Hand-over after the visit to a supplier of parts to prosthetics workshops.

They need a myoelectric prosthetic hand: left side, medium adult size, with four fingers and a thumb. The workshops fit it to forearm sockets that they make themselves. Volume is 100 a year.

**Use.** It is worn all day without a glove, around dust and sleeves, and is not washed under a tap. It must do a power grip, a key grip, a pinch between thumb and index finger, a hook for bags, and pointing. The wearer has one sound hand.

**Size and mass**
- At most 220 mm from wrist face to middle fingertip, and 100 mm across the fingers, thumb apart.
- At most 540 g with its half of the wrist coupling.

**Grip and speed**
- A fingertip presses with 1.7 kg, the thumb with 1.5 kg.
- Fingers go from open to fist in 1.2 s; the thumb closes in 2 s.
- A grip stays shut when the battery dies.

**Loads to survive**
- A 152 N bag hung over four bent fingers.
- 32 N pushing a fingertip back, 40 N on the thumb tip, 44 N sideways on the index fingertip.
- 500 N through the palm when the wearer leans on it.
- A knock on the back of an open finger must not break it.

**What it fits**
- The standard quick-disconnect wrist, for an Ottobock 10S4 insert and 9E169 coaxial plug. Its hand half has a 50 mm face, a 14 mm pilot and three M3 screws on a 24 mm circle.
- Battery and switch sit in the socket: 7.4 V, 4 A at most.
- Two skin electrodes in the socket give the open and close signals.

**Service.** The workshop must be able to change a damaged finger with hand tools and no power, leaving its drive in place.

Processes and suppliers are open.

---

**What a push on the fingertip does**

1. **Load on one drive.** I take 40 mm from knuckle to middle joint and 42 mm on to the pad. Both joints bend together, the middle one about 1.12 times as fast, so a push works on 82 + 1.12 × 42 = 129 mm when the finger is open. The 32 N case gives 4.1 Nm at the knuckle. Pressing with 1.7 kg (16.7 N) needs 2.2 Nm open and 1.9 Nm at mid stroke.

**Finding room for five motors**

2. **Finger motors go in the palm.** A motor inside the finger would keep the palm empty. But a 14 mm finger with a 10 mm bore takes only a 10 mm motor of 2.7 W. At 35 mm long plus about 13 mm of screw travel, it also overruns the 40 mm segment. In the palm, four 13 mm motors of 5.7 W lie side by side at about 20 mm pitch. Each drive reaches about 85 mm below its knuckle and stays clear of the wrist.

3. **A screw, not a cord.** At 2.6 A a motor gives 2.6 × 2.28 mNm × 25 = 148 mNm after its gearhead. To make 2.2 Nm on a 9 mm crank, a cord would need a drum of about 0.6 mm radius, and a brake. An M4 × 0.7 screw gives the reduction and holds the grip. Its lead angle is 3.6°, against a friction angle of about 6.6° at 0.1 friction.

4. **Screw, nut and crank.**
   - At an assumed 24% efficiency the nut pulls 2π × 148 / 0.7 × 0.24 = 319 N, which is 2.9 Nm at mid stroke and 2.3 Nm open.
   - The 32 N push puts 4.1 Nm / 7.1 mm = 580 N on the screw: 580 / 8.8 mm² = 66 MPa in tempered 420 stainless.
   - A thrust ball bearing takes this. The screw stops 0.4 mm short of the gearhead, so the gears see no thrust.
   - The bronze nut has least thread engaged when open, about 6 mm, and carries about 16 MPa there.
   - The nut travels 12.7 mm at 14.5 mm/s: 0.88 s unloaded.

**Fingers that give way and come off**

5. **A slot for knocks.** The drive pin pulls on the end of a 25° slot round the knuckle. A knock from behind folds the finger along the slot, and two torsion springs return it. The 2.5 mm pin bends between link and cheeks: 290 N × 4.35 mm / 1.53 mm³ = 820 MPa. Tempered 420 stainless yields at 600 MPa and could bend, so the pin is hardened to about 50 HRC, where 420 yields above 1200 MPa.

6. **One crossed rod bends the middle joint.** A second motor per finger would add 23 g each to a tight mass budget. The rod carries 32 × 42 / 4.07 = 330 N. In 1.5 mm 304 stainless its eye sees 104 MPa, against a yield of about 205 MPa.

7. **A finger slides off.** Each knuckle block has a T-foot in the frame and one lock screw with a 3 mm dog. The drive pin is a slip fit, clipped by the legs of the knock springs. The motor stays behind.

**A thumb for key grip and pinch**

8. **Its motor lies in the thumb.** The palm is full, and a palm drive would have to cross the swing axis. A 10 mm, 64:1 gearmotor fits a 17 mm barrel. At 1 A and 20% efficiency the nut gives about 214 N. That is 2.0 Nm at its weakest, mid-bend, and 1.5 kg needs at most about 1.8 Nm, with the thumb open. A brass link from the same nut bends the tip.

9. **The sound hand swings it.** A sixth motor would add mass for a move made only between grips. The aluminium bracket turns 75° between two notches, held by a tempered steel cam under about 110 N. Grip force lies in the plane of the swing axis, so it does not work against the cam.

**Frame and skin**

10. **A frame in two halves.** The front half carries the finger drives, the rear half the thumb, both in 7075. In one piece, the foot would begin 7 mm from the drive bores' axes and block the boring tool's holder. Two screws join the halves, two more hold the rear half to the wrist plate, and a 6 × 6 mm link behind the motors ties the front half to that plate. If the link took nothing, 500 N acting 9.5 mm off the rear wall would give about 110 MPa at its narrowest section, 11.4 × 5 mm.

11. **Hard shells, one soft joint.** Shells and fingertips are PA12. A silicone bellows with a 1 mm wall and two deep grooves closes the gap round the moving thumb.

**Wires and current**

12. **Limits per motor.** Fingers are held to 0.6 A and the thumb to 0.3 A, so all five stalled draw 2.7 A. To tighten a grip, one digit at a time gets 2.6 A (thumb 1 A) for 0.1 s; the others hold without current. At 2 A an open finger would press with only 1.4 kg. Six wires serve each drive. The thumb's lead is tied on both sides of its joints, with slack inside the bellows.

**Making 100 a year**
- Frame halves, link, bracket, knuckle blocks, thumb root and tip yoke: milled aluminium. Inside corners suit a small cutter.
- Finger and thumb tubes: turned, then milled.
- Shells, fingertips and gear cover: nylon powder printing, which needs no mould. Fingertip bores are reamed; all but the cover are lacquered.
- Bellows: moulded over a core and stretched off it.
- Rods and flat links: laser cut, with reamed eyes.
- Lead screws, finger nuts, pivots and bushes: turned.
- Drive pins: turned, hardened to about 50 HRC, then ground to 2.5 mm.
- Bought: gearmotors, thrust bearings, dowels, standard screws, reed switch, wrist coupling and coaxial socket.

**Assembly**
1. Put each screw with bearing, nut and link into the front frame. Add thrust ring, motor, set screw and encoder board, then the gear cover.
2. Build the thumb drive and set its end float. Fit cam, bracket and thumb to the rear frame.
3. Join the halves, link, wrist plate and wrist.
4. Fit the main board and plug in the leads.
5. Pull the bellows over the thumb, add the tip, then the palm shell.
6. Slide in each finger. Fit lock screw, drive pin and the spring that takes up play.
7. Fit the back shell with five screws. To change a finger, take it off and reverse step 6.

**Check against the brief**

| Target | Verdict |
|---|---|
| Length 220 mm | Met: about 196 mm |
| Width 100 mm | Met: about 90 mm over the splayed fingers |
| Mass 540 g | Missed: estimated 614 g; the frame and the four finger drives are the heaviest groups. The frame must lose what the 500 N load and the 580 N on a finger screw allow, which is to be worked out; would you accept what then remains of the 74 g excess? |
| Five grips | Met by the joint ranges; pinch uses the index finger only |
| Finger 1.7 kg | Met on paper at mid stroke and in the fist, not yet shown open: at 2.6 A and the assumed 24%, about 2.6 kg at mid stroke, 1.4 × 2.6 / 2 = 1.8 kg open and 2.1 kg in the fist. Below about 23% the open finger falls short and needs a higher gear ratio, which costs speed. Screw efficiency is to be tested; so is the force on a low battery, as 2.6 A × 2.4 ohm takes 6.2 of its 7.4 V, and motor, plugs and leads are to be checked at that current |
| Thumb 1.5 kg | Met on paper; screw efficiency to be tested |
| Fist in 1.2 s | Met free, at 0.9 s; 1.1 s at 0.6 A leaves little for the motor's run-up and a low battery, so that is to be timed |
| Thumb in 2 s | Met free, at 1.6 s; at the 0.3 A limit it comes to 1.97 s, which leaves no margin and is to be tested |
| Grip without battery | Met by the screws' friction, which holds down to about 0.055 against the 0.1 assumed; to be tested greased and shaken |
| Bag 152 N | Drive holds: 38 N × 40 mm / 5.6 mm = 270 N on a nut, under 580 N. The frame bends less than in leaning, as 152 N × 23 mm is under 500 N × 9.5 mm; knuckles and wrist to be tested |
| Fingertip 32 N, thumb 40 N | Drive pin, finger screw and rod hold by the sums above; the other parts and the nylon tips to be tested |
| Sideways 44 N | To be tested on the nylon fingertip |
| Leaning 500 N | Full-weight frame holds, about 110 MPa where 7075-T6 yields at about 500 MPa; whole hand to be tested with the lightened one |
| Knock | Met for the first 25°; beyond that the drive takes it, which is to be tested |
| Wrist, supply, signals | Met: bought coupling and socket, 2.8 A with all motors stalled and the electronics on |
| Finger change | Met with hand tools, after the back shell is off; a middle or ring finger needs a neighbour off first, as its 17 mm drive pin slides out sideways |

Weak spots still open:
- The tips are hard. At 0.3 friction a 25 N pinch lifts only 2 × 0.3 × 25 = 15 N. Is that enough for you, or should they get soft pads?
- The finger joints have no seals, so their wear in dust is to be tested. Whether a sleeve catches in their gaps must be tried too.
- The opposed thumb position has no adjuster. If thumb and index finger miss each other on the first hand, the bracket needs one.
- How the bellows' slack folds must be tried on the first moulding.

The model that follows still has the full-weight frame. Do not release it for manufacture until the frame is lightened and you have accepted any mass still over 540 g.

design.py (build123d, millimetres) builds the pieces and their assembly, and ends with product, the parts list, where each made piece names the folder of its shop programs. Its other words: bodies: what moves as one, the first standing still; joins: how the copies of a body hold; joints: a tree, each at 0 in the pose drawn; stops: copies that meet at the end of a range; loops: pins that close a linkage; couples: gears, screws, belts and cables; followers: pushed along until they touch; springs: their two ends; order: each copy with the way it comes from, and how far; show: about six seconds of the product at work; stands: false if it is held, hung or bolted down; mounted: what a wall, door or bench holds; slings: cloth or cord fast to two bodies; bends: pressed aside as the other moves; part_of: the larger machine; carries: the load of its use; yearly: how many are made in a year; spec: the ratings, loads, sizes and flows of such a product; drives: what moves each axis; tools: tool points with their payload; harnesses: wires and cables with their ends, holds and runs, cut to length. Part 1 of 3:

FILE: design.py
"""Left myoelectric hand: four lead-screw fingers, a driven thumb on a bracket that is swung by hand, and a quick-release wrist."""
import functools
import math
from bisect import bisect
from itertools import accumulate

from build123d import *


# Each digit has its own frame: z along it, -y toward the palm, x along its hinges.
# ---- Fingers
FINGERS = {"index": (-35, 117.5, 3), "middle": (-13, 123.5, 1), "ring": (9, 118.5, -1), "little": (32, 114, -4)}  # knuckle x, z, splay
KNUCKLE_Y = 7
KNUCKLE_OPEN, KNUCKLE_SHUT, KNUCKLE_NOW = -6, 84, 80
PROXIMAL_L, SHORT_PROXIMAL_L, TUBE_D, TUBE_BORE = 40, 36, 14, 10
FORK_W, FORK_GAP, CHEEK_R, CHEEK_DOME_R = 15, 10.2, 5.5, 8.8
FORK_DEPTH, NOTCH_DEPTH = 5.8, 9.7  # below the middle pivot
NOTCH_BACK, SHOULDER_RAKE = 4.5, 1.5  # room for the distal segment's lever and shoulders in the fist
ROOT_D, ROOT_TOP, ROOT_CONE, ROOT_BACK, ROOT_GAP, ROOT_FLOOR = 21.6, 8, 12, 7.2, 7.2, 11.5
DISTAL_ROOT_W, OVER_BUSHES, SPRING_SLOT_W, ROD_SLOT_W, LITTLE_SHORTER = 9.6, 10, 4.4, 1.8, 9
DISTAL_ROWS = [  # z, half width, palm side, back, fullness
    (0, 6.6, -5.2, 5.2, 3.2), (8, 7, -6, 5.8, 3), (18, 6.9, -5.6, 5.7, 2.8), (27, 6.8, -5.6, 5.1, 2.7), (34, 6.7, -7.2, 3, 2.6),
    (41, 6.4, -9.8, -1, 2.5), (45, 5.4, -10.8, -3.6, 2.4), (47.5, 3.8, -10.8, -5.6, 2.2), (48.7, 2, -10, -7.2, 2), (49, 0.7, -9.1, -8.2, 2)]
PIVOT_D, PIVOT_PLAY, HEAD_D, HEAD_H, DRIVER_SLOT = 3, 0.03, 6, 1, 0.6
BUSH_D, BUSH_L, BUSH_BORE, PRESS = 4, 2.8, 3.07, 0.04  # pressed into metal, the bore closes by about PRESS
RELIEF_W, SLEEVE_THREAD, SINK_D, LEAD_IN = 1.1, 5.5, 6.72, 0.6  # SINK_D takes an ISO 10642 M3 head
PIN_D, TIGHT, FREE = 2.5, -0.02, 0.03  # hardened ISO 8734 dowels; holes are reamed under to hold them and over to run on them
PIN_SEAT_D, PIN_EYE_D = PIN_D + TIGHT, PIN_D + FREE
ROD_L, ROD_T, ROD_W, ROD_EYE_R = 38.5, 1.5, 2.4, 2.3
ANCHOR_R, ANCHOR_ANGLE = 7.2, -32  # the rod's pin on the knuckle
LEVER_R, LEVER_ANGLE, LEVER_LUG_R, LUG_R = 6.5, 53, 3.4, 2.5  # the rod's pin on the distal segment
ROD_BUSH_D, ROD_BUSH_L = 3.5, 3.8  # both pins are pressed into the rod and turn in greased bronze bushes
CRANK_R, CRANK_ANGLE, FOLD_AWAY = 9, 51, 25  # the drive pin pulls on the end of a slot round the knuckle, so a knock folds the finger
FOLD_R, FOLD_WIRE, FOLD_PITCH, FOLD_TURNS, FOLD_TAIL, FOLD_LEG = 3.3, 0.8, 0.82, 2, 6, 9.2  # the motor opens the finger through two wound-up springs that hold the pin at that end
FOLD_SEAT_R, FOLD_SEAT_W, FOLD_FLOOR, FOLD_LEG_FLOOR = 3.4, 1.5, 4.7, 6.6  # their seats in the cheeks
DRIVE_PIN_L, CLIP_D, CLIP_W, CLIP_LEAD = 17, 1.5, 1.1, 0.55  # a slip fit; the springs' legs clip into its two grooves
OVERTRAVEL, HEEL_Y, HEEL_R = 1, 3.8, 1.5  # just past each end of its range, the finger lands on its knuckle block
LINK_L, LINK_T, LINK_EYE_R = 10, 3, 2.4
COIL_R, COIL_WIRE, COIL_PITCH, COIL_TURNS, COIL_LEG, COIL_SLANT = 2.4, 0.4, 0.5, 6, 9, 13.9
TAIL_R, TAIL_ANGLE, TAIL_EYE_R, TAIL_HOLE = 5, -159, 1.2, 1.1  # the knuckle spring takes up the drive's play by a tail on the rod
PULL_D, PULL_WIRE = 3.8, 0.5  # the knuckle spring
# ---- Finger drives, measured from the knuckle
SCREW_Y, SCREW_D, LEAD, SCREW_L, COLLAR_D, COLLAR_T, JOURNAL_L = -7.5, 4, 0.7, 28.8, 7.5, 1.2, 3.9  # M4, greased
SHAFT_D, TANG_W, TANG_L, TANG_PLAY, SHAFT_GAP = 3, 1.5, 1.6, 0.1, 0.4  # the gap keeps a screw's thrust off its gearhead
NUT_D, NUT_BORE, NUT_TOP, NUT_BOTTOM, NUT_FLOOR, CLEVIS_W = 6.92, 7, 2.5, -22.3, -2.8, 3.2
BEARING_D, THRUST_W, BEARING_TOP = 9, 4, -39  # F4-9M takes the grip
RING_D, RING_PITCH, RING_L, RING_NOSE, RING_CUP = 11, 0.5, 4.7, 2, 1.15  # M11 x 0.5; the plain nose reaches past the tap's lead
TAP_ROOM, TAP_LEAD = 0.75, 0.75  # a fine tap stops short of a shoulder, and its full thread short of its tip
END_FLOAT = 0.15  # the knuckle spring keeps a finger's screw on its ball bearing
RING_SLOT_W, RING_SLOT_DEPTH, RING_MOUTH, CUP_PLAY = 1.5, 0.8, 7, 0.3  # the mouth clears the screw's slotted end
MOTOR_D, MOTOR_L, NOSE_D, NOSE_L, NOSE_SEAT, NOSE_FLAT = 13, 33, 11.2, 4.5, 5, 0.4  # a set screw on its flat clocks and holds a gearhead
SET_SCREW_D, SET_SCREW_L, PAD_W, PAD_TOP = 2.5, 4, 5, 1.8
COLLAR_Z = BEARING_TOP - THRUST_W - COLLAR_T
RING_SEAT = COLLAR_Z - END_FLOAT + RING_CUP
MOTOR_Z = COLLAR_Z - JOURNAL_L - SHAFT_GAP
ENCODER_GAP, ENCODER_R, BOARD_T, TAB_W, TAB_L, TERMINAL_X = 2, 5.7, 1, 10, 11.5, 4.3
# ---- Knuckle blocks and front chassis
TONGUE_W, TONGUE_R, ROD_SLOT_FLOOR, PLINTH_H, TOE_Y, BEAK_Y = 7, 4.2, 2.7, 4, -3.6, -5.3
EAR_BUSH_L, EAR_BUSH_BORE, EAR_PRESS = (TONGUE_W - ROD_SLOT_W) / 2, 2.57, 0.02  # H7/r6, a lighter press for the thin ears
TROUGH_W, TROUGH_FLOOR = 4.2, 3.4  # the knuckle spring's room
GUIDE_W, GUIDE_T, GUIDE_FLOOR, GUIDE_TOP, GUIDE_END, GUIDE_PLAY, FOOT_BACK = 9.5, 2.5, -0.5, 4.5, -23, 0.1, 6.5  # T-slot
LOCK_Z, LOCK_D, LOCK_PITCH, DOG_D, DOG_DEPTH = -19.5, 4, 0.7, 3, 2.4
LOCK_NECK_D, LOCK_NECK_L, LOCK_HEAD_H, LOCK_SLOT_DEPTH = 2.2, 2.5, 1.8, 0.8
LANE_TOP, LANE_BOTTOM, LANE_HALF, LANE_STEP, FLANK_R = -10, MOTOR_Z - NOSE_L, 6.5, 9.5, 6
POCKET_X, POCKET_W, POCKET_DEPTH, POCKET_ENDS = 6.1, 2.5, 8, (-35, -14.5)  # lightening slots beside the nuts
CHASSIS_FRONT, CHASSIS_BACK = -7.5, KNUCKLE_Y + GUIDE_FLOOR
CHASSIS_SCREWS = [(-2, 77), (19, 73)]
COVER_SCREWS = [(-23, 90), (20, 88)]
SHELL_PEGS, PEG_D = [(-23.5, 98.5), (20, 96), (-2, 99)], 4
SHELL_TABS, SHELL_TAB_W, TAB_SCREW_Y, TAB_THREAD = [("index", 10.5), ("ring", -10.5), ("little", -10.5)], 4.4, -12.2, 4.2  # lane and x; screwed down between the fingers
SHELL_SCREW_R, SHELL_SCREW_ANGLES = 22.2, (55, 125)
BOARD_SCREWS = [(-22.5, 80), (19.5, 80)]
BOARD_W, BOARD_H, BOARD_X, BOARD_Y, BOARD_Z = 74, 30, -1, 9.5, 75
AERIAL_X, AERIAL_W, AERIAL_H = 8, 15, 4  # a tab of the board carries the radio's aerial
SOCKETS = {"index": ("J1", -30), "middle": ("J2", -2.8), "ring": ("J3", 12.4), "little": ("J4", 27.6), "thumb": ("J5", -16.4), "wrist": ("J6", 7)}  # reference, x
EYELET_Y, EYELET_PITCH = 9.8, 1.5
COVER_T, COVER_LEFT, COVER_RIGHT, COVER_BOTTOM = 1.2, -33, 31, 83  # the gear cover below its rim
COVER_THREAD, BOARD_THREAD, PALM_THREAD, FOOT_THREAD = 5, 6, 7.5, 6
CORNER_R = 2.6  # inside corners of milled outlines
# ---- Rear chassis and wrist
WRIST_D, WRIST_FACE, PLATE_T, WRIST_PCD, WRIST_PILOT_D = 50, 17, 5, 24, 14  # the 50 mm prosthetic wrist face with three M3
COUPLING_D, CAGE_D, CAGE_L, CAGE_BALLS, COUPLING_BORE, COUPLING_FLOOR, COAX_D, COAX_PITCH = 40, 33, 7, 18, 30, 13, 10, 0.5
SHELL_HEAD_D, SHELL_SCREW_SUNK = 4.1, 2
PLATE_TOP = WRIST_FACE + PLATE_T
WALL_FRONT, FOOT_FRONT, BLOCK_FRONT, CAM_FRONT, WALL_TOP = -12.5, -14.5, -22.5, -23.7, 81
FOOT_SCREWS = [(-9, -11), (14, -11)]
STRAP_X, STRAP_W, STRAP_SEAT, STRAP_FOOT_Y, STRAP_SCREW_Z = -2, 6, 2.5, 14, 84
# ---- Thumb swing
SWING_X, THUMB_Y, SWING = -24, -19, 75  # opposed, the middle of the thumb's pad meets the tip of the index finger
BOLT_D, EAR_R, EAR_BOTTOM, HUB_BOTTOM, HUB_TOP, EAR_TOP, HUB_R = 6, 5.5, 28.8, 35, 44.5, 49.5, 7.5
STOP_D, STOP_R, STOP_ANGLE, TRACK_DEPTH, HUB_PLAY, MAGNET_SEAT = 3, 5.3, 125, 3.2, 0.05, 2.3
CAM_D, CAM_L, CAM_Z, CAM_LIFT, CAM_SPRING_L, CAM_SPRING_D, CAM_WIRE = 7.5, 14, 39.5, 1, 19, 7, 1.4  # cam, bore and notches are greased
NOTCH_FLANK, NOTCH_R, NOTCH_EDGE = 30, 1.6, 1
CAM_NOSE_R, CAM_NOSE_L, CAM_FLAT, CAM_SLOT, CAM_PIN_AT = 3, 3.2, 2.7, (-5.9, -1.1), -3.2  # a cross pin in the slot keeps the cam in and upright, and lets it follow 0.9 of wear
REED_X, REED_Z, REED_D, REED_WALL = -22, 38.5, 2.7, -11
CAM_REAMED, CAM_TOP = CAM_L + 2, HUB_TOP
CAM_TIP = SWING_X + HUB_R - CAM_LIFT
# ---- Thumb
THUMB_X, THUMB_Z, THUMB_RISE, THUMB_FLEX, THUMB_L = -34, 60, 8, 60, 57
BARREL_Y, BARREL_D, BARREL_BORE, BARREL_START, BARREL_END, NECK_D, NECK_END = 3, 17, 14.4, 19, 49.4, 16, 28.4  # its end leaves a cutter room
HINGE_Y, BOSS_R, BOSS_W, BOSS_EDGE, WEB_W, YOKE_W, THUMB_HEAD_D = 5.5, 6, 16, 1, 13, 9, 6.5
TIP_LEVER_R, TIP_LEVER_ANGLE, TIP_LUG_R, TIP_LUG_W, YOKE_R, TIP_LINK_T = 12, 51, 3.7, 10.6, 5.7, 2
YOKE_T = YOKE_W - 0.4  # its bushes stand proud, as thrust faces
THROAT_AT, THROAT_ANGLE, THROAT_R = 11.2, 85, 3  # the yoke's hollow edge clears the fork's floor
TIP_TANG, TIP_TANG_W = [(-1.5, 4), (-1.5, 18), (-7, 18), (-7, 4)], 4.5
TIP_ROWS = [  # z, half width, palm side, back, fullness
    (4, 5.6, -9, 4.2, 3), (13, 6.5, -11.3, 2.6, 2.8), (20, 6.7, -11.7, 0.6, 2.6), (28, 6.4, -9.6, -0.4, 2.4),
    (33, 5.2, -6.9, -0.6, 2.2), (35.6, 3.4, -4.7, -0.9, 2), (36.6, 1.7, -3.3, -1.4, 2), (36.8, 0.6, -2.6, -1.9, 2)]
THUMB_SCREW_Y, THUMB_BEARING_D, THUMB_THRUST_W, THUMB_COLLAR_D, THUMB_TANG_W = 5, 8, 3.5, 6.4, 1  # F3-8M takes the grip
THUMB_MOTOR_D, THUMB_GEARHEAD_L, THUMB_CAN_L, THUMB_ENCODER_L = 10, 16, 16, 3
THUMB_MOTOR_Z, BULKHEAD_T = 15, 1  # the root's bulkhead lies between the bearing and the gearhead
THUMB_RING_D, THUMB_RING_L, THUMB_RING_NOSE, THUMB_RING_CUP, THUMB_RING_SLOT = 9, 2.6, 0.2, 1, 0.6  # M9 x 0.5
THUMB_FLOAT, THUMB_TAP_END, THUMB_DRILL_END = 0.05, 11.6, 12.6  # the ring is run in to the collar, backed off a tenth of a turn and threadlocked
THUMB_MOTOR_L, THUMB_SEAT = THUMB_GEARHEAD_L + THUMB_CAN_L + THUMB_ENCODER_L, THUMB_MOTOR_Z - BULKHEAD_T
THUMB_JOURNAL_L = BULKHEAD_T - SHAFT_GAP + THUMB_THRUST_W
THUMB_RING_Z = THUMB_SEAT - THUMB_THRUST_W - COLLAR_T - THUMB_FLOAT + THUMB_RING_CUP
ARM_GAP, ARM_W, ARM_R, ARM_BACK, ARM_START, ARM_END, BRACKET_W = 9.4, 15, 3.5, 7.5, -8.7, 7.5, 21
ROOT_FRONT, PRONG_BACK, PRONG_END, SPIGOT_PLAY = -3, 8, 40, 0.04  # two prongs cradle the motor and carry the tube
BASE_THREAD_D, BASE_PITCH, BASE_RELIEF_D, BASE_HEAD_D, BASE_HEAD_H = 5, 0.5, 4.3, 7.5, 0.9  # the base pins are screwed tight in the bracket's cheeks
WAY_D, WAY_Y, WAY_END, WAY_RUN_OUT, WAY_PLAY, RIB_TOP = 3, 4.7, 6.7, 0.4, 0.06, 1.2  # the nut's ribs run in greased half-round ways in the arms
WISH_R, WISH_ANGLE, WISH_L, WISH_Y, WISH_EYE_R, TRUNNION_W, TIP_LINK_Y = 13.2, -99, 8, 9.4, 2.2, 6.4, -1.3
WISH_BOW, WISH_BOW_Z, WISH_HOLLOW, WISH_HOLLOW_Z = 0.8, (3, 5.5), -2, (4.7, 3.4)  # the wishbone's sides bow round the nut's ribs
TRUNNION_L, TRUNNION_R, YOKE_FLOOR = 3.2, 2.3, -5.2  # the nut homes on the root, just past open
NECK_START, MOUTH_D, FLANGE_D, SKIRT_D = 25.9, 15.2, 19, 17.6  # the bellows' mouth is stretched into the neck and pulls against the flange
TUBE_SCREW_D, TUBE_SCREW_L, TUBE_SCREW_Z, TUBE_SCREW_DIP, TUBE_SINK_D = 2.5, 4, 22.2, 15, 5  # a countersunk screw clamps the tube's skirt to each prong
MOTOR_SCREW_L, MOTOR_SCREW_Z = 3, THUMB_MOTOR_Z + 2  # it bears on the gearhead's flat
BORE_END, CAP_FRONT, CAP_TOP, LINK_SLOT_START = 48.5, -1, 51, 34  # the motor's end lies under a cap in the fork
TUBE_GROOVE_Z, TUBE_GROOVE_W, TUBE_GROOVE_D = 30, 0.7, 16.2
CHANNEL_W, CHANNEL_FLOOR, CHANNEL_DEEP = 2.5, -0.1, 0.5  # way of the tip link; it opens into the motor's seat
LEAD_X, LEAD_Y, LEAD_FLOOR, LEAD_OUT, LEAD_BENDS = 3.3, -1.75, -0.6, 6.4, (18, 12.5)  # the motor's lead is led aside, over an arm and clear of the nut
# ---- Shells
WALL = 1.6
PALM_ROWS = [  # z, thumb side, little-finger side, palm, back, widest line, fullness of palm and of back
    (22.6, -28, 27, -26, 26, 0, 2, 2), (25, -29.4, 28.6, -26.5, 26.3, 0, 2.1, 2.1), (27, -33, 32.6, -27, 26.5, 0, 2.3, 2.4),
    (31, -38, 36.4, -27.5, 26.5, 0, 2.6, 2.7), (38, -41.5, 38.5, -27.5, 26, 0, 2.8, 2.8), (50, -42.5, 40, -26, 25.5, 1, 3, 2.9),
    (68, -42.5, 40.6, -21, 24, 1, 3.4, 3), (80, -42.5, 41, -17, 23, 2, 3.8, 3.1), (95, -44, 41.2, -13.5, 21.5, 2, 4.5, 3.3),
    (107, -44.6, 41.2, -12.5, 19.5, 3, 4.5, 3.4), (118, -44, 40.6, -12, 15, 3, 4.5, 3.4)]
DISH = (6, 59, 14, 2.5)  # hollow of the palm: x, z, spread, depth
THUMB_DISH = (-37, 81, 9, 3.2)  # behind the index finger, room for the folded bellows beside the shut thumb
CUFF_X, CUFF_Y, CUFF_TOP = 29.3, 27.2, 24.2
HOOD_Y, HOOD_Z, HOOD_RISE, HOOD_MOUTH = 3, -2, 15.5, 16
NIB_R, NIB_T, NIB_ROOT, NIB_END = 1.6, 1.3, 11.2, 14.5  # a small tongue on each hood's lip
HOODS = {"index": (10.7, 30), "middle": (10.7, 21), "ring": (10.7, 21), "little": (10.6, 26)}  # radius, length of the tail
ROOF = [(50, 107), (20, 110.8), (-2, 117), (-24, 116.5), (-50, 112)]
PALM_EDGE = [(50, 91), (39, 95.3), (22, 100.5), (0, 106.4), (-27, 111.6), (-40, 111), (-50, 108)]
PARTING = [(0, 10), (0, 23.4), (-7.5, 29), (-7.5, 75), (-3, 81), (-3, 150)]  # y, z
CREASES = [[(-9.9, 40.5), (-5.2, 35.4), (0, 31.4)], [(9, 71.6), (18, 69.6), (26.5, 65.8)], [(9, 86.8), (20, 82.2), (29.2, 76.7)]]
PALM_BORDER = [(38.6, 93), (37.8, 74.6), (35.7, 54), (33.2, 40), (29.7, 32.2), (23.8, 26.7)]
PALM_SCREW, PALM_SCREW_SEAT, PALM_RECESS_D = (-2.4, 27.6), -24, 5.6
HOOK_X, HOOK_Z, HOOK_W, HOOK_T, BARB = -1, 64, 6, 1.5, 0.8
LAP, LAP_L, LAP_T = (38, 42, 46, 50, 58, 68, 73), 1.5, 1
# ---- Bellows
FOLDS = [  # palm-side point x, y; back point x, y; bottom, top, fullness, lean
    (-59.4, -30.5, -60.8, -6, 47.8, 71.7, 2.2, 1), (-57.2, -30.9, -57.8, -5.5, 47.2, 71.8, 2.4, 0.8),
    (-56, -29.6, -56.6, -3, 46.3, 70.7, 2.5, 0.8), (-52.8, -31, -54.2, -1.8, 40, 70.6, 2.6, 0.5), (-50.6, -33.2, -52.8, -1, 38, 73, 2.7, 0.4), (-47.8, -34.2, -50.8, -0.4, 36.4, 73.4, 2.8, 0.4),
    (-46.4, -32.2, -49.6, 0, 36.8, 70.6, 3, 0.4), (-41.5, -34, -48.3, 0.4, 31.4, 72, 3, 0.2), (-37.6, -36.6, -47.7, 0.5, 28.6, 74.2, 2.9, 0), (-34, -37.4, -46.4, 0.4, 26.8, 75.6, 2.9, 0),
    (-31.2, -33.2, -45, -5, 28, 74, 3.2, 0), (-25.8, -35, -44.4, -5.2, 25.6, 75.6, 3.3, 0), (-22.6, -35.6, -43.8, -5.4, 25, 77.4, 3.4, 0), (-19.4, -31.4, -43.2, -5.8, 25.8, 78.2, 3.5, 0)]
GROOVES, GROOVE_DEPTH = {1: (60.2, 10), 5: (58.7, 10.6)}, 11  # the section that each follows: z and radius of its floor; they open as the thumb swings and bends
WINDOW = (-25.5, 10, 26.5, 80.5, 4, 10.5)  # seen from 45 degrees: back, front, bottom, top, fullness, lean of the front edge
BELLOWS_T, BELLOWS_LIP, SQUEEZE, RING_POINTS = 1, 1.5, 0.3, 40

CUT, KEEP = Mode.SUBTRACT, Mode.INTERSECT
X, Y, Z = Vector(1, 0, 0), Vector(0, 1, 0), Vector(0, 0, 1)
sin, cos = (lambda a: math.sin(math.radians(a))), (lambda a: math.cos(math.radians(a)))


# ================================================================ linkages
def polar(r, angle):
    """(y, z) at an angle from a digit's axis toward the palm."""
    return -r * sin(angle), r * cos(angle)


def heading(a, b):
    return math.degrees(math.atan2(a[0] - b[0], b[1] - a[1]))


def middle_angle(knuckle, length=PROXIMAL_L, rod=ROD_L):
    """The bend of the middle joint that the crossed rod gives at a knuckle angle."""
    anchor, hinge = polar(ANCHOR_R, ANCHOR_ANGLE - knuckle), (0, length)
    span = math.dist(anchor, hinge)
    return heading(hinge, anchor) % 360 - math.degrees(math.acos((span**2 + LEVER_R**2 - rod**2) / (2 * span * LEVER_R))) - LEVER_ANGLE


def nut_z(knuckle):
    y, z = polar(CRANK_R, CRANK_ANGLE + knuckle)
    return z - math.sqrt(LINK_L**2 - (y - SCREW_Y) ** 2)


def trunnion_z(flex):
    y, z = polar(WISH_R, WISH_ANGLE - flex)
    return z + math.sqrt(WISH_L**2 - (y - WISH_Y) ** 2)


def rod_angle(knuckle, length, rod):
    hinge, lever = polar(length, knuckle), polar(LEVER_R, LEVER_ANGLE + knuckle + middle_angle(knuckle, length, rod))
    return heading(ANCHOR, (hinge[0] + lever[0], hinge[1] + lever[1]))


ANCHOR, LEVER, CRANK, TAIL = polar(ANCHOR_R, ANCHOR_ANGLE), polar(LEVER_R, LEVER_ANGLE), polar(CRANK_R, CRANK_ANGLE), polar(TAIL_R, TAIL_ANGLE)
WISH, TIP_LEVER = polar(WISH_R, WISH_ANGLE), polar(TIP_LEVER_R, TIP_LEVER_ANGLE)
MIDDLE_NOW = middle_angle(KNUCKLE_NOW)
LEVER_NOW = polar(LEVER_R, LEVER_ANGLE + MIDDLE_NOW)
SHORT_ROD_L = math.dist(polar(ANCHOR_R, ANCHOR_ANGLE - KNUCKLE_NOW), (LEVER_NOW[0], SHORT_PROXIMAL_L + LEVER_NOW[1]))
LENGTHS = {n: (SHORT_PROXIMAL_L, SHORT_ROD_L) if n == "little" else (PROXIMAL_L, ROD_L) for n in FINGERS}
COIL_ANGLE = 360 * COIL_TURNS + MIDDLE_NOW - COIL_SLANT
COIL_W = COIL_PITCH * COIL_ANGLE / 360
FOLD_END = CRANK_ANGLE + math.degrees(math.acos((FOLD_R + (CLIP_D + FOLD_WIRE) / 2) / CRANK_R))  # where the leg leaves the coil
FOLD_ANGLE = 360 * FOLD_TURNS + 270 - FOLD_END
FOLD_W, FOLD_X = FOLD_PITCH * FOLD_ANGLE / 360, FOLD_FLOOR + FOLD_WIRE / 2
CLIP_X = round(FOLD_X + FOLD_W, 1)
TIP_LINK_EYE = (HINGE_Y + TIP_LEVER[0] - TIP_LINK_Y, THUMB_L + TIP_LEVER[1] - trunnion_z(0))
LOCK_HEAD_Y = TROUGH_FLOOR + 0.2 + LOCK_NECK_L
LOW_HOOK = (LOCK_HEAD_Y - 0.3, LOCK_Z - (LOCK_NECK_D + PULL_WIRE) / 2)
TAIL_NOW = polar(TAIL_R, TAIL_ANGLE + rod_angle(KNUCKLE_NOW, PROXIMAL_L, ROD_L))
HIGH_HOOK = (ANCHOR[0] + TAIL_NOW[0], ANCHOR[1] + TAIL_NOW[1] - 0.1)
PULL_L = math.dist(LOW_HOOK, HIGH_HOOK)
CAM_PIN = (CAM_TIP + CAM_L + CAM_PIN_AT, CAM_FRONT, CAM_Z - CAM_FLAT - PIN_D / 2 - 0.1)
SHELL_SCREWS = [(SHELL_SCREW_R * cos(a), SHELL_SCREW_R * sin(a)) for a in SHELL_SCREW_ANGLES]
STOP_PIN = (SWING_X + STOP_R * cos(STOP_ANGLE), THUMB_Y + STOP_R * sin(STOP_ANGLE))

KNUCKLE = {n: Pos(x, KNUCKLE_Y, z) * Rot(0, -splay, 0) for n, (x, z, splay) in FINGERS.items()}
PROXIMAL = {n: k * Rot(KNUCKLE_NOW, 0, 0) for n, k in KNUCKLE.items()}
MIDDLE = {n: p * Pos(0, 0, LENGTHS[n][0]) for n, p in PROXIMAL.items()}
DISTAL = {n: m * Rot(MIDDLE_NOW, 0, 0) for n, m in MIDDLE.items()}
NUT = {n: k * Pos(0, SCREW_Y, nut_z(KNUCKLE_NOW)) for n, k in KNUCKLE.items()}
MOTOR = {n: k * Pos(0, SCREW_Y, MOTOR_Z) for n, k in KNUCKLE.items()}
ENCODER = {n: m * Pos(0, 0, -MOTOR_L - ENCODER_GAP - BOARD_T) for n, m in MOTOR.items()}
THUMB = Pos(THUMB_X, THUMB_Y, THUMB_Z) * Rot(0, 0, 90) * Rot(THUMB_RISE - 90, 0, 0)
TIP = THUMB * Pos(0, HINGE_Y, THUMB_L)
TRUNNION = THUMB * Pos(0, 0, trunnion_z(0))
THUMB_MOTOR = THUMB * Pos(0, THUMB_SCREW_Y, THUMB_MOTOR_Z) * Rot(0, 180, 0)
BOARD = Location(Plane((BOARD_X, BOARD_Y, BOARD_Z), x_dir=-X, z_dir=Y))
TO_X, FROM_X, TO_Y, FROM_Y, FLIP = Rot(0, 90, 0), Rot(0, -90, 0), Rot(-90, 0, 0), Rot(90, 0, 0), Rot(180, 0, 0)


def point(frame, x=0, y=0, z=0):
    return list((frame * Pos(x, y, z)).position)


def way(frame, x, y, z):
    return list(((frame * Pos(x, y, z)).position - frame.position))


def lane(name, x, z):
    """(x, z) in the hand of a place in a finger's lane."""
    return tuple(point(KNUCKLE[name], x, 0, z)[::2])


# ================================================================ sketches and features
def outline(plane, lobes):
    """A face bounded, anticlockwise, by tangents from lobe to lobe: (u, v) is a corner, (u, v, r) a circle, hollow if r < 0."""
    lobes, runs, edges = [(*c, 0)[:3] for c in lobes], [], []
    for (u, v, r), (p, q, s) in zip(lobes, lobes[1:] + lobes[:1]):
        t = math.atan2(q - v, p - u) - math.asin((s - r) / math.hypot(p - u, q - v))
        runs.append(((u + r * math.sin(t), v - r * math.cos(t)), (p + s * math.sin(t), q - s * math.cos(t)), t))
    for (u, v, r), before, after in zip(lobes, runs[-1:] + runs, runs):
        if r:
            t = before[2] + math.copysign((math.copysign(1, r) * (after[2] - before[2])) % math.tau, r) / 2
            edges.append(Edge.make_three_point_arc(before[1], (u + r * math.sin(t), v - r * math.cos(t)), after[0]))
        edges.append(Edge.make_line(after[0], after[1]))
    return plane * Face(Wire(edges))


def polygon(plane, corners):
    """A face through corners, anticlockwise; (u, v, r) is a corner filleted to r."""
    lobes = []
    for a, b, c in zip(corners[-1:] + corners, corners, corners[1:] + corners[:1]):
        if len(b) == 3 and b[2]:
            p, q = ((Vector(*e[:2]) - Vector(*b[:2])).normalized() for e in (a, c))
            centre = Vector(*b[:2]) + (p + q) * (b[2] / abs(p.cross(q).Z))
            b = (centre.X, centre.Y, math.copysign(b[2], q.cross(p).Z))
        lobes.append(b)
    return outline(plane, lobes)


def rectangle(plane, u0, u1, v0, v1, r=0):
    return polygon(plane, [(u0, v0, r), (u1, v0, r), (u1, v1, r), (u0, v1, r)])


def at_y(y):
    """The (x, z) plane at y; it faces the palm side."""
    return Plane.XZ.offset(-y)


def boss(at, along, d, length, mode=Mode.ADD):
    add(Solid.make_cylinder(d / 2, length, Plane(tuple(at), z_dir=tuple(along))), mode=mode)


def sink(at, along, d, angle=90):
    add(Solid.make_cone(d / 2, 0, d / 2 / math.tan(math.radians(angle / 2)), Plane(tuple(at), z_dir=tuple(along))), mode=CUT)


def hole(at, along, d, depth):
    boss(at, along, d, depth, CUT)


def cross_hole(yz, d, width=40):
    hole((-width / 2, *yz), X, d, width)


def bush_seat(width):
    cross_hole((0, 0), BUSH_D)
    for side in (1, -1):
        sink((side * width / 2, 0, 0), -X * side, BUSH_D + LEAD_IN)


def tapped(at, along, d, pitch, depth):
    """A blind thread; the tap drill goes two pitches further."""
    hole(at, along, d, depth)
    hole(at, along, d - pitch, depth + 2 * pitch)
    sink(Vector(*at) + along * (depth + 2 * pitch), along, d - pitch, 140)


def turned(profile):
    revolve(polygon(Plane.XZ, profile), Axis.Z)


# ================================================================ sculpted skins
def between(rows, z):
    """The row at z, on curves that pass through the rows and never overshoot them."""
    rates = [[(v - u) / (b[0] - a[0]) for u, v in zip(a, b)] for a, b in zip(rows, rows[1:])]
    slopes = [rates[0], *([2 * p * q / (p + q) if p * q > 0 else 0 for p, q in zip(a, b)] for a, b in zip(rates, rates[1:])), rates[-1]]
    k = min(max(bisect([r[0] for r in rows], z) - 1, 0), len(rows) - 2)
    h = rows[k + 1][0] - rows[k][0]
    t = (z - rows[k][0]) / h
    return [(1 + 2 * t) * (1 - t) ** 2 * a + t * (1 - t) ** 2 * h * p + t * t * (3 - 2 * t) * b + t * t * (t - 1) * h * q
            for a, b, p, q in zip(rows[k], rows[k + 1], slopes[k], slopes[k + 1])]


def oval(count, low, high):
    """Evenly spaced points round a unit superellipse from its lowest point; low and high are the fullness of its halves."""
    fine = []
    for k in range(721):
        u, v = sin(k / 2), -cos(k / 2)
        n = high if v > 0 else low
        r = (abs(u) ** n + abs(v) ** n) ** (-1 / n)
        fine.append((u * r, v * r))
    run = [0, *accumulate(math.dist(a, b) for a, b in zip(fine, fine[1:]))]
    spots = [(bisect(run, s) - 1, s) for s in (run[-1] * k / count for k in range(count))]
    return [tuple(a + (b - a) * (s - run[i]) / (run[i + 1] - run[i]) for a, b in zip(fine[i], fine[i + 1])) for i, s in spots]


def ring(points):
    return Wire([Edge.make_spline([Vector(*p) for p in points], periodic=True, parameters=list(range(len(points) + 1)))])


def stations(rows, splits):
    return [a[0] + (b[0] - a[0]) * k / splits for a, b in zip(rows, rows[1:]) for k in range(splits)] + [rows[-1][0]]


def digit_skin(rows, splits=2):
    sections = (between(rows, z) for z in stations(rows, splits))
    return Solid.make_loft([ring([(u * half, (y0 + y1 + v * (y1 - y0)) / 2, z) for u, v in oval(20, n, n)]) for z, half, y0, y1, n in sections])


def groove(points, d):
    path = Edge.make_spline([Vector(*p) for p in points])
    return Solid.sweep(Face(Wire.make_circle(d / 2, Plane(path @ 0, z_dir=path % 0))), path)


@functools.cache
def palm_row(z, depth):
    row, above = between(PALM_ROWS, z), between(PALM_ROWS, z + 2)
    below = between(PALM_ROWS, max(z - 2, PALM_ROWS[0][0]))
    return [row[i] + depth * math.hypot(1, (above[i] - below[i]) / (above[0] - below[0])) * (1 if i % 2 else -1) for i in range(1, 5)] + row[5:]


def dish(x, z):
    return sum(depth * math.exp(-((x - u) ** 2 + (z - v) ** 2) / spread**2) for u, v, spread, depth in (DISH, THUMB_DISH))


def palm_skin(depth):
    """The hand's body, depth below its surface."""
    sections = []
    for z in stations(PALM_ROWS, 2)[bool(depth):]:
        x0, x1, y0, y1, mid, low, high = palm_row(z, depth)
        across = [((x0 + x1 + u * (x1 - x0)) / 2, v) for u, v in oval(40, low, high)]
        points = [(x, mid + v * (y1 - mid if v > 0 else mid - y0 - dish(x, z)), z) for x, v in across]
        sections.append(ring(points[30:] + points[:30]))
    return Solid.make_loft(sections)


def on_skin(start, toward, depth=0):
    """Where a level line from start, inside the hand, comes to depth below the surface."""
    x0, x1, y0, y1, mid, low, high = palm_row(start[2], depth)
    near, far = 0, 60
    for _ in range(24):
        step = (near + far) / 2
        x, y = start[0] + toward[0] * step, start[1] + toward[1] * step
        n, reach = (high, y1 - mid) if y > mid else (low, mid - y0 - dish(x, start[2]))
        inside = abs((2 * x - x0 - x1) / (x1 - x0)) ** n + abs((y - mid) / reach) ** n < 1
        near, far = (step, far) if inside else (near, step)
    return x, y, start[2]


def palm_y(x, z, depth=0, side=-1):
    return on_skin((x, 1, z), (0, side), depth)[1]


def hood(name, depth):
    r, tail, rise = (size - depth for size in (*HOODS[name], HOOD_RISE))
    points = [Vector(0, -r * u, HOOD_Z + v * (rise if v > 0 else tail)) for u, v in oval(24, 2, 2.6)[:13]]
    points[0].Y = points[-1].Y = 0
    section = Face(Wire([Edge.make_spline(points, [-Y, Y]), Edge.make_line(points[-1], points[0])]))
    return KNUCKLE[name] * Pos(0, HOOD_Y, 0) * Solid.revolve(section, 360, Axis.Z)


def hand_body(depth):
    with BuildPart() as body:
        add(palm_skin(depth))
        extrude(polygon(Plane.XZ, [(-50, 0), (50, 0), *[(x, z - depth) for x, z in ROOF]]), amount=40, both=True, mode=KEEP)
        for name in FINGERS:
            add(hood(name, depth))
    return body.part


SLANT = math.sqrt(0.5)


def window_edge(grow=0):
    """The thumb window's outline, on the upright plane through the wrist's axis that it faces."""
    back, front, bottom, top, n, lean = WINDOW
    points = []
    for u, v in oval(RING_POINTS, n, n):
        z = (bottom + top) / 2 + v * ((top - bottom) / 2 + grow)
        s = (back + front) / 2 + u * ((front - back) / 2 + grow) - lean * (1 + u) / 2 * max((z - 36) / 44, 0) ** 2
        points.append((s * SLANT, -s * SLANT, z))
    return points


@functools.cache
def whole_shell():
    with BuildPart() as cuff:
        with BuildSketch(Plane.XY.offset(WRIST_FACE + 0.2)):
            Ellipse(CUFF_X, CUFF_Y)
        extrude(amount=CUFF_TOP - WRIST_FACE - 0.2)
    with BuildPart() as shell:
        add(hand_body(0))
        add(cuff.part)
        add(hand_body(WALL), mode=CUT)
        hole((0, 0, 0), Z, WRIST_D + 0.6, PLATE_TOP + 0.3)
        hole((0, 0, 0), Z, WRIST_D - 2.4, CUFF_TOP + 1)
        add(Solid.extrude(Face(ring(window_edge())), Vector(-60, -60, 0)), mode=CUT)
    return shell.part


def palm_side():
    return polygon(Plane.YZ, [*PARTING, (-50, 150), (-50, 10)])


def make_palm_shell():
    screw_x, screw_z = PALM_SCREW
    with BuildPart() as part:
        add(whole_shell())
        extrude(palm_side(), amount=60, both=True, mode=KEEP)
        extrude(polygon(Plane.XZ, [(-50, 0), (50, 0), PALM_EDGE[0], *[(*p, 25) for p in PALM_EDGE[1:-1]], PALM_EDGE[-1]]), amount=40, both=True, mode=KEEP)
        for line in CREASES:
            add(groove([(x, palm_y(x, z) - 0.1, z) for x, z in (between(line, x) for x in stations(line, 4))], 0.9), mode=CUT)
        border = [(z, x) for x, z in PALM_BORDER[::-1]]
        add(groove([(x, palm_y(x, z, -0.1), z) for z, x in (between(border, z) for z in stations(border, 4))], 1), mode=CUT)
        boss((screw_x, BLOCK_FRONT, screw_z), -Y, PALM_RECESS_D + 2.4, 3.4)
        hole((screw_x, PALM_SCREW_SEAT, screw_z), -Y, PALM_RECESS_D, 6)
        hole((screw_x, BLOCK_FRONT, screw_z), -Y, 2.9, 6)
        for x, z in SHELL_PEGS[:2]:  # locating pegs
            boss((x, CHASSIS_FRONT + 2, z), -Y, PEG_D - 0.3, CHASSIS_FRONT + 2 - palm_y(x, z, WALL / 2))
        seam = [on_skin((0, CHASSIS_FRONT, z), (1, 0), WALL)[::2] for z in LAP]  # a lip laps under the back shell's edge
        for out, length in ((WALL / 4, 1.5), (-0.2, -LAP_L)):
            extrude(polygon(at_y(CHASSIS_FRONT), [(x + out, z) for x, z in seam] + [(x - 0.2 - LAP_T, z) for x, z in seam[::-1]]), amount=length)
        root, under = palm_y(HOOK_X, HOOK_Z, WALL / 2), HOOK_Z - HOOK_T  # snap hook, ramped both ways so that the shell pulls off
        extrude(polygon(Plane.YZ.offset(HOOK_X), [(root, under - 0.6), (CHASSIS_FRONT + 3, under), (CHASSIS_FRONT + 3, HOOK_Z - 0.3), (CHASSIS_FRONT + 1.1, HOOK_Z + BARB),
                                                  (CHASSIS_FRONT + 0.5, HOOK_Z + BARB), (CHASSIS_FRONT, HOOK_Z), (root, HOOK_Z)]), amount=HOOK_W / 2, both=True)
    return part.part


def make_back_shell():
    half, (y, z), pin = HOOD_MOUTH / 2, polar(CRANK_R, CRANK_ANGLE + KNUCKLE_OPEN), PIN_D / 2 + 0.5
    room = [(0, 0, HEAD_D / 2 + 0.4), (y, z, pin), (-15, z + pin), (-15, LANE_TOP + 0.5), (y + pin, LANE_TOP + 0.5)]  # for the pivot's heads and the drive pin's ends
    with BuildPart() as part:
        add(whole_shell())
        extrude(palm_side(), amount=60, both=True, mode=CUT)
        for knuckle in KNUCKLE.values():
            mouth = Plane(knuckle * Rot(KNUCKLE_OPEN, 0, 0) * Pos(0, 0, LANE_TOP + 0.5))
            extrude(polygon(mouth, [(-half, -20), (half, -20), (half, ROOT_BACK + 0.6, 6), (-half, ROOT_BACK + 0.6, 6)]), amount=30, mode=CUT)
            nib = outline(at_y(ROOT_BACK + 0.7), [(-NIB_R, NIB_ROOT), (NIB_R, NIB_ROOT), (0, NIB_END - NIB_R, NIB_R)])
            extrude(knuckle * Rot(KNUCKLE_OPEN, 0, 0) * nib, amount=-NIB_T)
            extrude(knuckle * outline(Plane.YZ, room), amount=FORK_W / 2 + HEAD_H + 0.4, both=True, mode=CUT)
        for x, z in SHELL_PEGS:  # posts with locating pins
            boss((x, CHASSIS_BACK, z), Y, PEG_D + 2, palm_y(x, z, WALL / 2, 1) - CHASSIS_BACK)
            boss((x, CHASSIS_BACK, z), -Y, PEG_D - 0.3, 6)
            chamfer(part.edges().sort_by_distance((x, CHASSIS_BACK - 6, z))[0], 0.5)
        for name, x in SHELL_TABS:
            seat, r = Plane(KNUCKLE[name] * Pos(x, TAB_SCREW_Y, LANE_TOP)), SHELL_TAB_W / 2
            roof = between(ROOF[::-1], seat.origin.X)[1] - WALL / 2 - seat.origin.Z
            reach, eave = (palm_y(seat.origin.X, seat.origin.Z + z, WALL / 2, 1) - seat.origin.Y for z in (WALL / 2, roof))
            extrude(outline(seat, [(0, 0, r), (r, reach), (-r, reach)]), amount=WALL)
            extrude(seat.location * polygon(Plane.YZ, [(r + 1, WALL / 2), (reach - 0.2, WALL / 2), (eave, roof), (r + 1, roof)]), amount=WALL / 2, both=True)
            hole(seat.origin, seat.z_dir, 2.2, WALL)
        for x, y in SHELL_SCREWS:  # bosses for heat-set inserts
            boss((x, y, PLATE_TOP), Z, 6.4, 7.5)
            hole((x, y, PLATE_TOP), Z, 3, 6)
    return part.part


@functools.cache
def bellows_rings():
    """Rings of points along the bellows' outside and along its inside, each from the mouth to the root."""
    def mouth(r, z):
        return [Vector(point(THUMB, -r * u, BARREL_Y - r * v, z)) for u, v in oval(RING_POINTS, 2, 2)]

    def off_skin(p, gap):
        """The folds next to the window keep clear of the shell."""
        s, out = (p.X - p.Y) / 2, Vector(-SLANT, -SLANT)
        short = (Vector(on_skin((s, -s, p.Z), (-SLANT, -SLANT), -gap)) - p).dot(out)
        return p + out * (short + math.hypot(short, 0.5)) / 2

    def fold(k):
        fx, fy, bx, by, bottom, top, n, lean = FOLDS[k]
        front, back = Vector(fx, fy), Vector(bx, by)
        points = [(front + back + (front - back) * u) / 2 + X * lean * v + Z * (bottom + top + v * (top - bottom)) / 2 for u, v in oval(RING_POINTS, n, n)]
        return [off_skin(p, 0.5 * (len(FOLDS) - k + 1)) for p in points]

    def floor(k):
        """The two edges of the groove's floor between two sections."""
        edges, rims, (z, least) = ([], []), (fold(k), fold(k + 1)), GROOVES[k]
        hubs = [Vector(sum(p.X for p in rim) / RING_POINTS, THUMB_Y, z) for rim in rims]
        for pair in zip(*rims):
            r = max(min((p - hub).length for p, hub in zip(pair, hubs)) - GROOVE_DEPTH, least)
            for edge, p, hub in zip(edges, pair, hubs):
                edge.append(hub + (p - hub).normalized() * r)
        return edges

    def lining(before, points, after):
        """The ring that lies one wall inside another, mitred between its neighbours."""
        under = []
        for i, p in enumerate(points):
            along = points[(i + 1) % RING_POINTS] - points[i - 1]
            a, b = (step.cross(along).normalized() for step in (before[i] - p, p - after[i]))
            under.append(p + (a + b) * BELLOWS_T / max(1 + a.dot(b), 0.5))
        return under

    def root(grow, depth):
        return [Vector(on_skin(p, (-SLANT, -SLANT), depth)) for p in window_edge(grow)]

    wall = [mouth(FLANGE_D / 2 + 1, NECK_START + 1.6), *[r for k in range(len(FOLDS)) for r in (fold(k), *(floor(k) if k in GROOVES else ()))], root(SQUEEZE, -0.8)]
    outside = [mouth(NECK_D / 2 + 0.8, NECK_END - 0.1), *wall, root(BELLOWS_LIP, -0.6), root(BELLOWS_LIP, -0.1), root(SQUEEZE, -0.1),  # two lips embrace the shells' edge
               root(SQUEEZE, WALL + 0.1), root(BELLOWS_LIP, WALL + 0.1), root(BELLOWS_LIP, WALL + 0.6)]
    inside = [mouth(MOUTH_D / 2, NECK_END - 0.1), mouth(MOUTH_D / 2, NECK_START), mouth(FLANGE_D / 2, NECK_START), *map(lining, wall, wall[1:], wall[2:]),
              root(-BELLOWS_T, -0.5), root(-BELLOWS_T, WALL + 1)]
    return outside, inside


def ruled(rings):
    edges = [ring(r).edge() for r in rings]
    return [Face.make_surface_from_curves(a, b) for a, b in zip(edges, edges[1:])]


def make_bellows():
    outside, inside = bellows_rings()
    with BuildPart() as part:
        add(Solid(Shell(ruled([*outside, *inside[::-1], outside[0]]))).fix())
    return part.part


# ================================================================ fingers
def beside_leg(fold, out, along):
    """(y, z) beside a fold spring's leg, when the finger is folded away by an angle."""
    return tuple(a + b for a, b in zip(polar(FOLD_R + out, FOLD_END - fold), polar(along, FOLD_END - fold - 90)))


TAIL_SEAT = [(FOLD_R + (FOLD_WIRE - FOLD_SEAT_W) / 2, z) for z in (1.7, FOLD_TAIL)]
LEG_SWEEP = [beside_leg(0, -0.25, 1.6), beside_leg(FOLD_AWAY, 0.25, FOLD_LEG), beside_leg(0, -0.25, FOLD_LEG)]  # its wall keeps the spring wound up while the pin is out


def proximal_segment(length):
    wide, floor, heel = ROOT_D / 2, length - FORK_DEPTH, (HEEL_Y, HEEL_R - CHEEK_R, HEEL_R)
    with BuildPart() as part:
        turned([(0, -CHEEK_R - 1), (wide, -CHEEK_R - 1), (wide, ROOT_TOP), (TUBE_D / 2, ROOT_CONE), (TUBE_D / 2, length), (0, length)])
        with Locations(Pos(0, 0, length) * Rot(0, 0, 90)):
            Sphere(CHEEK_DOME_R)
        shoulder = floor + CORNER_R
        extrude(outline(Plane.YZ, [(0, 0, CHEEK_R), heel, (HEEL_Y + HEEL_R + 10, -2, -10), (ROOT_BACK + 1, ROOT_CONE - 2), (wide, floor), (CHEEK_R + CORNER_R, shoulder, -CORNER_R), (0, length, CHEEK_R),
                                   (-CHEEK_R - CORNER_R, shoulder, -CORNER_R), (CRANK[0] - LUG_R, floor), (*CRANK, LUG_R)]), amount=FORK_W / 2, both=True, mode=KEEP)
        for side in (1, -1):  # the root's back is rounded to pass under the hood
            corner = [(FORK_W / 2, 0), (wide, 0), (wide, wide), (0, wide), (0, ROOT_BACK), (FORK_W / 2, ROOT_BACK, CHEEK_R)]
            extrude(polygon(Plane((0, 0, 0), x_dir=X * side, z_dir=Z * side), corner), amount=ROOT_CONE + 0.5, both=True, mode=CUT)
        hole((0, 0, ROOT_FLOOR - 0.5), Z, TUBE_BORE, length)
        extrude(rectangle(Plane.YZ, -wide, wide, -wide, ROOT_FLOOR), amount=ROOT_GAP / 2, both=True, mode=CUT)
        extrude(rectangle(Plane.YZ, -wide, wide, floor, length + wide), amount=FORK_GAP / 2, both=True, mode=CUT)
        extrude(rectangle(Plane.XY.offset(length - NOTCH_DEPTH), -FORK_GAP / 2, FORK_GAP / 2, -wide - CORNER_R, NOTCH_BACK, CORNER_R), amount=wide, mode=CUT)
        for z in (0, length):
            cross_hole((0, z), PIVOT_D)
        with BuildSketch(Plane.YZ):
            with BuildLine():
                slot = CenterArc((0, 0), CRANK_R, 90 + CRANK_ANGLE, -FOLD_AWAY)
            SlotArc(slot, PIN_EYE_D)
        extrude(amount=wide, both=True, mode=CUT)
        for side in (1, -1):
            seat, sweep_floor, r = Plane.YZ.offset(side * FOLD_FLOOR), Plane.YZ.offset(side * FOLD_LEG_FLOOR), FOLD_SEAT_W / 2
            with BuildSketch(seat):
                Circle(FOLD_SEAT_R + r)
                Circle(FOLD_SEAT_R - r, mode=CUT)
            extrude(amount=side * wide, mode=CUT)
            for plane, corners in ((seat, TAIL_SEAT), (sweep_floor, LEG_SWEEP)):
                extrude(outline(plane, [(*c, r) for c in corners]), amount=side * wide, mode=CUT)
    return part.part


def make_proximal():
    return proximal_segment(PROXIMAL_L)


def make_short_proximal():
    return proximal_segment(SHORT_PROXIMAL_L)


def distal_segment(shorter):
    rows = []
    for z, half, y0, y1, n in DISTAL_ROWS:
        less_curl = -(y0 + y1) / 2 * shorter / DISTAL_ROWS[-1][0]
        rows.append((z - shorter * min(max(z - 8, 0) / 33, 1), half, y0 + less_curl, y1 + less_curl, n))
    clear, coil = CHEEK_R + 0.4, COIL_R + 1
    with BuildPart() as part:
        add(digit_skin(rows))
        nail = [between(rows, rows[-1][0] - back) for back in (22, 18, 14, 10, 7, 4, 2)]
        add(groove([(0, r[3] + 0.08, r[0]) for r in nail], 0.5), mode=CUT)
        for x in (DISTAL_ROOT_W / 2, -DISTAL_ROOT_W / 2 - 4):  # room for the fork's cheeks
            extrude(polygon(Plane.YZ.offset(x), [(-12, -2), (clear, -2), (clear, clear + 0.5, clear), (-0.5, clear + 0.5), (-12, clear + 0.5 + SHOULDER_RAKE)]), amount=4, mode=CUT)
        extrude(outline(Plane.YZ, [(0, 0, CHEEK_R), (1, 12), (-3.6, 12), (*LEVER, LEVER_LUG_R)]), amount=DISTAL_ROOT_W / 2, both=True)
        extrude(polygon(Plane.YZ, [(-8, -8), (8, -8), (8, -0.8), (coil, -0.8), (coil, coil, 2), (-coil, coil, 2), (-coil, -0.8), (-8, -0.8)]), amount=SPRING_SLOT_W / 2, both=True, mode=CUT)
        extrude(polygon(Plane.YZ, [(-12, -8), (0, -8), (0, 2), (-2.4, 6.8, 1.5), (-12, 6.8)]), amount=ROD_SLOT_W / 2 + 0.1, both=True, mode=CUT)
        cross_hole((0, 0), BUSH_D)
        cross_hole(LEVER, ROD_BUSH_D)
        hole((COIL_W / 2 - 0.1, COIL_R - 0.25, 0), Z, 1, COIL_LEG + 0.5)
    return part.part


def make_distal():
    return distal_segment(0)


def make_short_distal():
    return distal_segment(LITTLE_SHORTER)

def make_knuckle_block():
    """The plinth's top stops the finger's heel, its slope the crank; the beak stops the nut."""
    front, plinth, lip, beak = GUIDE_FLOOR + GUIDE_PLAY, LANE_TOP + PLINTH_H, GUIDE_FLOOR + GUIDE_T, nut_z(KNUCKLE_OPEN) + NUT_TOP + 0.3
    slope = CRANK_ANGLE + KNUCKLE_SHUT + OVERTRAVEL - 90 - math.degrees(math.asin((CHEEK_R - LUG_R) / CRANK_R))
    toe = [(TOE_Y, (TOE_Y * sin(slope) - CHEEK_R) / cos(slope)), (TOE_Y, LANE_TOP)]
    sole = [(front, GUIDE_END + LEAD_IN), (front + LEAD_IN, GUIDE_END)]
    with BuildPart() as part:
        extrude(outline(Plane.YZ, [*sole, (FOOT_BACK, GUIDE_END), (FOOT_BACK, plinth), (*ANCHOR, LUG_R), (0, 0, TONGUE_R), (BEAK_Y, beak + 1), (BEAK_Y, beak),
                                   (-TONGUE_R, beak - 1.6, -1.6), *toe, (front, LANE_TOP)]), amount=TONGUE_W / 2, both=True)
        extrude(polygon(Plane.YZ, [*sole, (lip - LEAD_IN, GUIDE_END), (lip, GUIDE_END + LEAD_IN), (lip, LANE_TOP - 3.2), (front, LANE_TOP - 3.2)]), amount=(GUIDE_W - GUIDE_PLAY) / 2, both=True)
        extrude(polygon(Plane.YZ, [*toe, (FOOT_BACK, LANE_TOP), (FOOT_BACK, plinth), ((CHEEK_R + plinth * cos(slope)) / sin(slope), plinth)]), amount=LANE_HALF, both=True)
        extrude(rectangle(Plane.YZ, -10, 10, ROD_SLOT_FLOOR, 12), amount=ROD_SLOT_W / 2, both=True, mode=CUT)
        extrude(outline(at_y(TROUGH_FLOOR), [(0, z, TROUGH_W / 2) for z in (GUIDE_END - 1, 1.5)]), amount=-FOOT_BACK, mode=CUT)
        bush_seat(TONGUE_W)
        cross_hole(ANCHOR, ROD_BUSH_D)
        hole((0, FOOT_BACK, LOCK_Z), -Y, LOCK_D, 10)
    return part.part


def bone(length, eye, waist, blend):
    """A link's outline along z: two eyes and a waist, blended."""
    y = waist / 2 + blend
    z = math.sqrt((eye + blend) ** 2 - y**2) + 0.05
    return outline(Plane.YZ, [(0, 0, eye), (y, z, -blend), (y, length - z, -blend), (0, length, eye), (-y, length - z, -blend), (-y, z, -blend)])


def coupling_rod(length):
    with BuildPart() as part:
        extrude(bone(length, ROD_EYE_R, ROD_W, 2), amount=ROD_T / 2, both=True)
        extrude(outline(Plane.YZ, [(0, 0, ROD_EYE_R), (*TAIL, TAIL_EYE_R)]), amount=ROD_T / 2, both=True)
        cross_hole(TAIL, TAIL_HOLE)
        for z in (0, length):
            cross_hole((0, z), PIN_SEAT_D)
    return part.part


def make_coupling_rod():
    return coupling_rod(ROD_L)


def make_short_rod():
    return coupling_rod(SHORT_ROD_L)


def make_drive_link():
    with BuildPart() as part:
        extrude(bone(LINK_L, LINK_EYE_R, LINK_T, 3), amount=LINK_T / 2, both=True)
        for z in (0, LINK_L):
            cross_hole((0, z), PIN_EYE_D)
    return part.part


def torsion_spring(r, d, pitch, angle, legs, hand=1):
    """Wound anticlockwise about z, upward if it is right-handed and downward if not."""
    with BuildPart() as part:
        with BuildLine() as wire:
            coil = Helix(pitch, pitch * angle / 360, r)
            Line(coil @ 0 - Y * legs[0], coil @ 0)
            Line(coil @ 1, coil @ 1 + Y.rotate(Axis.Z, angle) * legs[1])
        with BuildSketch(Plane(coil @ 0 - Y * legs[0], z_dir=Y)):
            Circle(d / 2)
        sweep(path=wire.wire(), is_frenet=True)
        if hand < 0:
            mirror(about=Plane.XY, mode=Mode.REPLACE)
    return part.part


def make_return_spring():
    """The first leg bears in the proximal tube, the second sits in the distal segment."""
    return torsion_spring(COIL_R, COIL_WIRE, COIL_PITCH, COIL_ANGLE, (COIL_LEG, COIL_LEG))


def make_right_fold_spring():
    """Its tail lies in a groove of the cheek, its leg in a groove of the drive pin."""
    return torsion_spring(FOLD_R, FOLD_WIRE, FOLD_PITCH, FOLD_ANGLE, (FOLD_TAIL, FOLD_LEG))


def make_left_fold_spring():
    return torsion_spring(FOLD_R, FOLD_WIRE, FOLD_PITCH, FOLD_ANGLE, (FOLD_TAIL, FOLD_LEG), -1)


def make_drive_pin():
    with BuildPart() as part:
        Cylinder(PIN_D / 2, DRIVE_PIN_L)
        chamfer(part.edges().filter_by(GeomType.CIRCLE), CLIP_LEAD)
        for z in (CLIP_X, -CLIP_X):
            revolve(rectangle(Plane.XZ, CLIP_D / 2, PIN_D, z - CLIP_W / 2, z + CLIP_W / 2), Axis.Z, mode=CUT)
    return part.part


def coil_spring(d, wire, length):
    with BuildPart() as part:
        boss((0, 0, 0), Z, d, length)
        hole((0, 0, 0), Z, d - 2 * wire, length)
    return part.part


def make_knuckle_spring():
    """It pulls; one hook is in the rod's tail, the other round the lock screw's neck."""
    return coil_spring(PULL_D, PULL_WIRE, PULL_L)


def driver_slot(top, width=DRIVER_SLOT, depth=0.5):
    extrude(rectangle(Plane.YZ, -width / 2, width / 2, top - depth, top + 1), amount=10, both=True, mode=CUT)


def head(d, high=HEAD_H):
    return [(d / 2, 0), (d / 2, high - 0.4), (d / 2 - 0.8, high), (0, high)]


def sleeve_profile(head_d):
    r = (PIVOT_D - PIVOT_PLAY) / 2
    return [(0, -FORK_W), (r - 0.15, -FORK_W), (r, 0.3 - FORK_W), (r, 0), *head(head_d)]


def pivot_screw_profile(head_d):
    return [(0, -4.5), (0.7, -4.5), (1, -4.2), (1, 0), *head(head_d)]


def pivot_sleeve(head_d):
    with BuildPart() as part:
        turned(sleeve_profile(head_d))
        tapped((0, 0, -FORK_W), Z, 2, 0.4, SLEEVE_THREAD)
        driver_slot(HEAD_H)
    return part.part


def relief(d, core):
    """The groove that a thread runs out in."""
    revolve(rectangle(Plane.XZ, core / 2, d / 2 + 0.1, -RELIEF_W, 0), Axis.Z, mode=CUT)


def pivot_screw(head_d):
    with BuildPart() as part:
        turned(pivot_screw_profile(head_d))
        relief(2, 1.5)
        driver_slot(HEAD_H)
    return part.part


def make_pivot_sleeve():
    return pivot_sleeve(HEAD_D)


def make_pivot_screw():
    return pivot_screw(HEAD_D)


def make_thumb_pivot_sleeve():
    return pivot_sleeve(THUMB_HEAD_D)


def make_thumb_pivot_screw():
    return pivot_screw(THUMB_HEAD_D)


DOG_TIP, DOG_R = GUIDE_FLOOR - DOG_DEPTH - LOCK_HEAD_Y, DOG_D / 2 - 0.03
DOG_ROOT = DOG_TIP + DOG_DEPTH + 0.2
LOCK_PROFILE = [(0, DOG_TIP), (DOG_R - 0.3, DOG_TIP), (DOG_R, DOG_TIP + 0.3), (DOG_R, DOG_ROOT), (LOCK_D / 2, DOG_ROOT + 0.4), (LOCK_D / 2, -LOCK_NECK_L),
                (LOCK_NECK_D / 2, -LOCK_NECK_L), (LOCK_NECK_D / 2, 0), *head(LOCK_D, LOCK_HEAD_H)]


def make_lock_screw():
    """Its dog pins the knuckle block to the chassis, and lifts it tight against the T-slot's lips."""
    with BuildPart() as part:
        turned(LOCK_PROFILE)
        driver_slot(LOCK_HEAD_H, depth=LOCK_SLOT_DEPTH)
    return part.part


def bush_profile(d, length, press=PRESS):
    return [(0, -length), (d / 2 - 0.1, -length), ((d + press) / 2, 0.3 - length), ((d + press) / 2, 0), (0, 0)]


def plain_bush(d, length, bore, press=PRESS):
    with BuildPart() as part:
        turned(bush_profile(d, length, press))
        hole((0, 0, 0), -Z, bore, length)
    return part.part


def make_bush():
    return plain_bush(BUSH_D, BUSH_L, BUSH_BORE)


def make_rod_bush():
    return plain_bush(ROD_BUSH_D, ROD_BUSH_L, PIN_EYE_D)


def make_ear_bush():
    return plain_bush(ROD_BUSH_D, EAR_BUSH_L, EAR_BUSH_BORE, EAR_PRESS)


# ================================================================ drives
NUT_PROFILE = [(0, NUT_BOTTOM), (NUT_D / 2 - 0.4, NUT_BOTTOM), (NUT_D / 2, NUT_BOTTOM + 0.4), (NUT_D / 2, NUT_TOP), (0, NUT_TOP)]
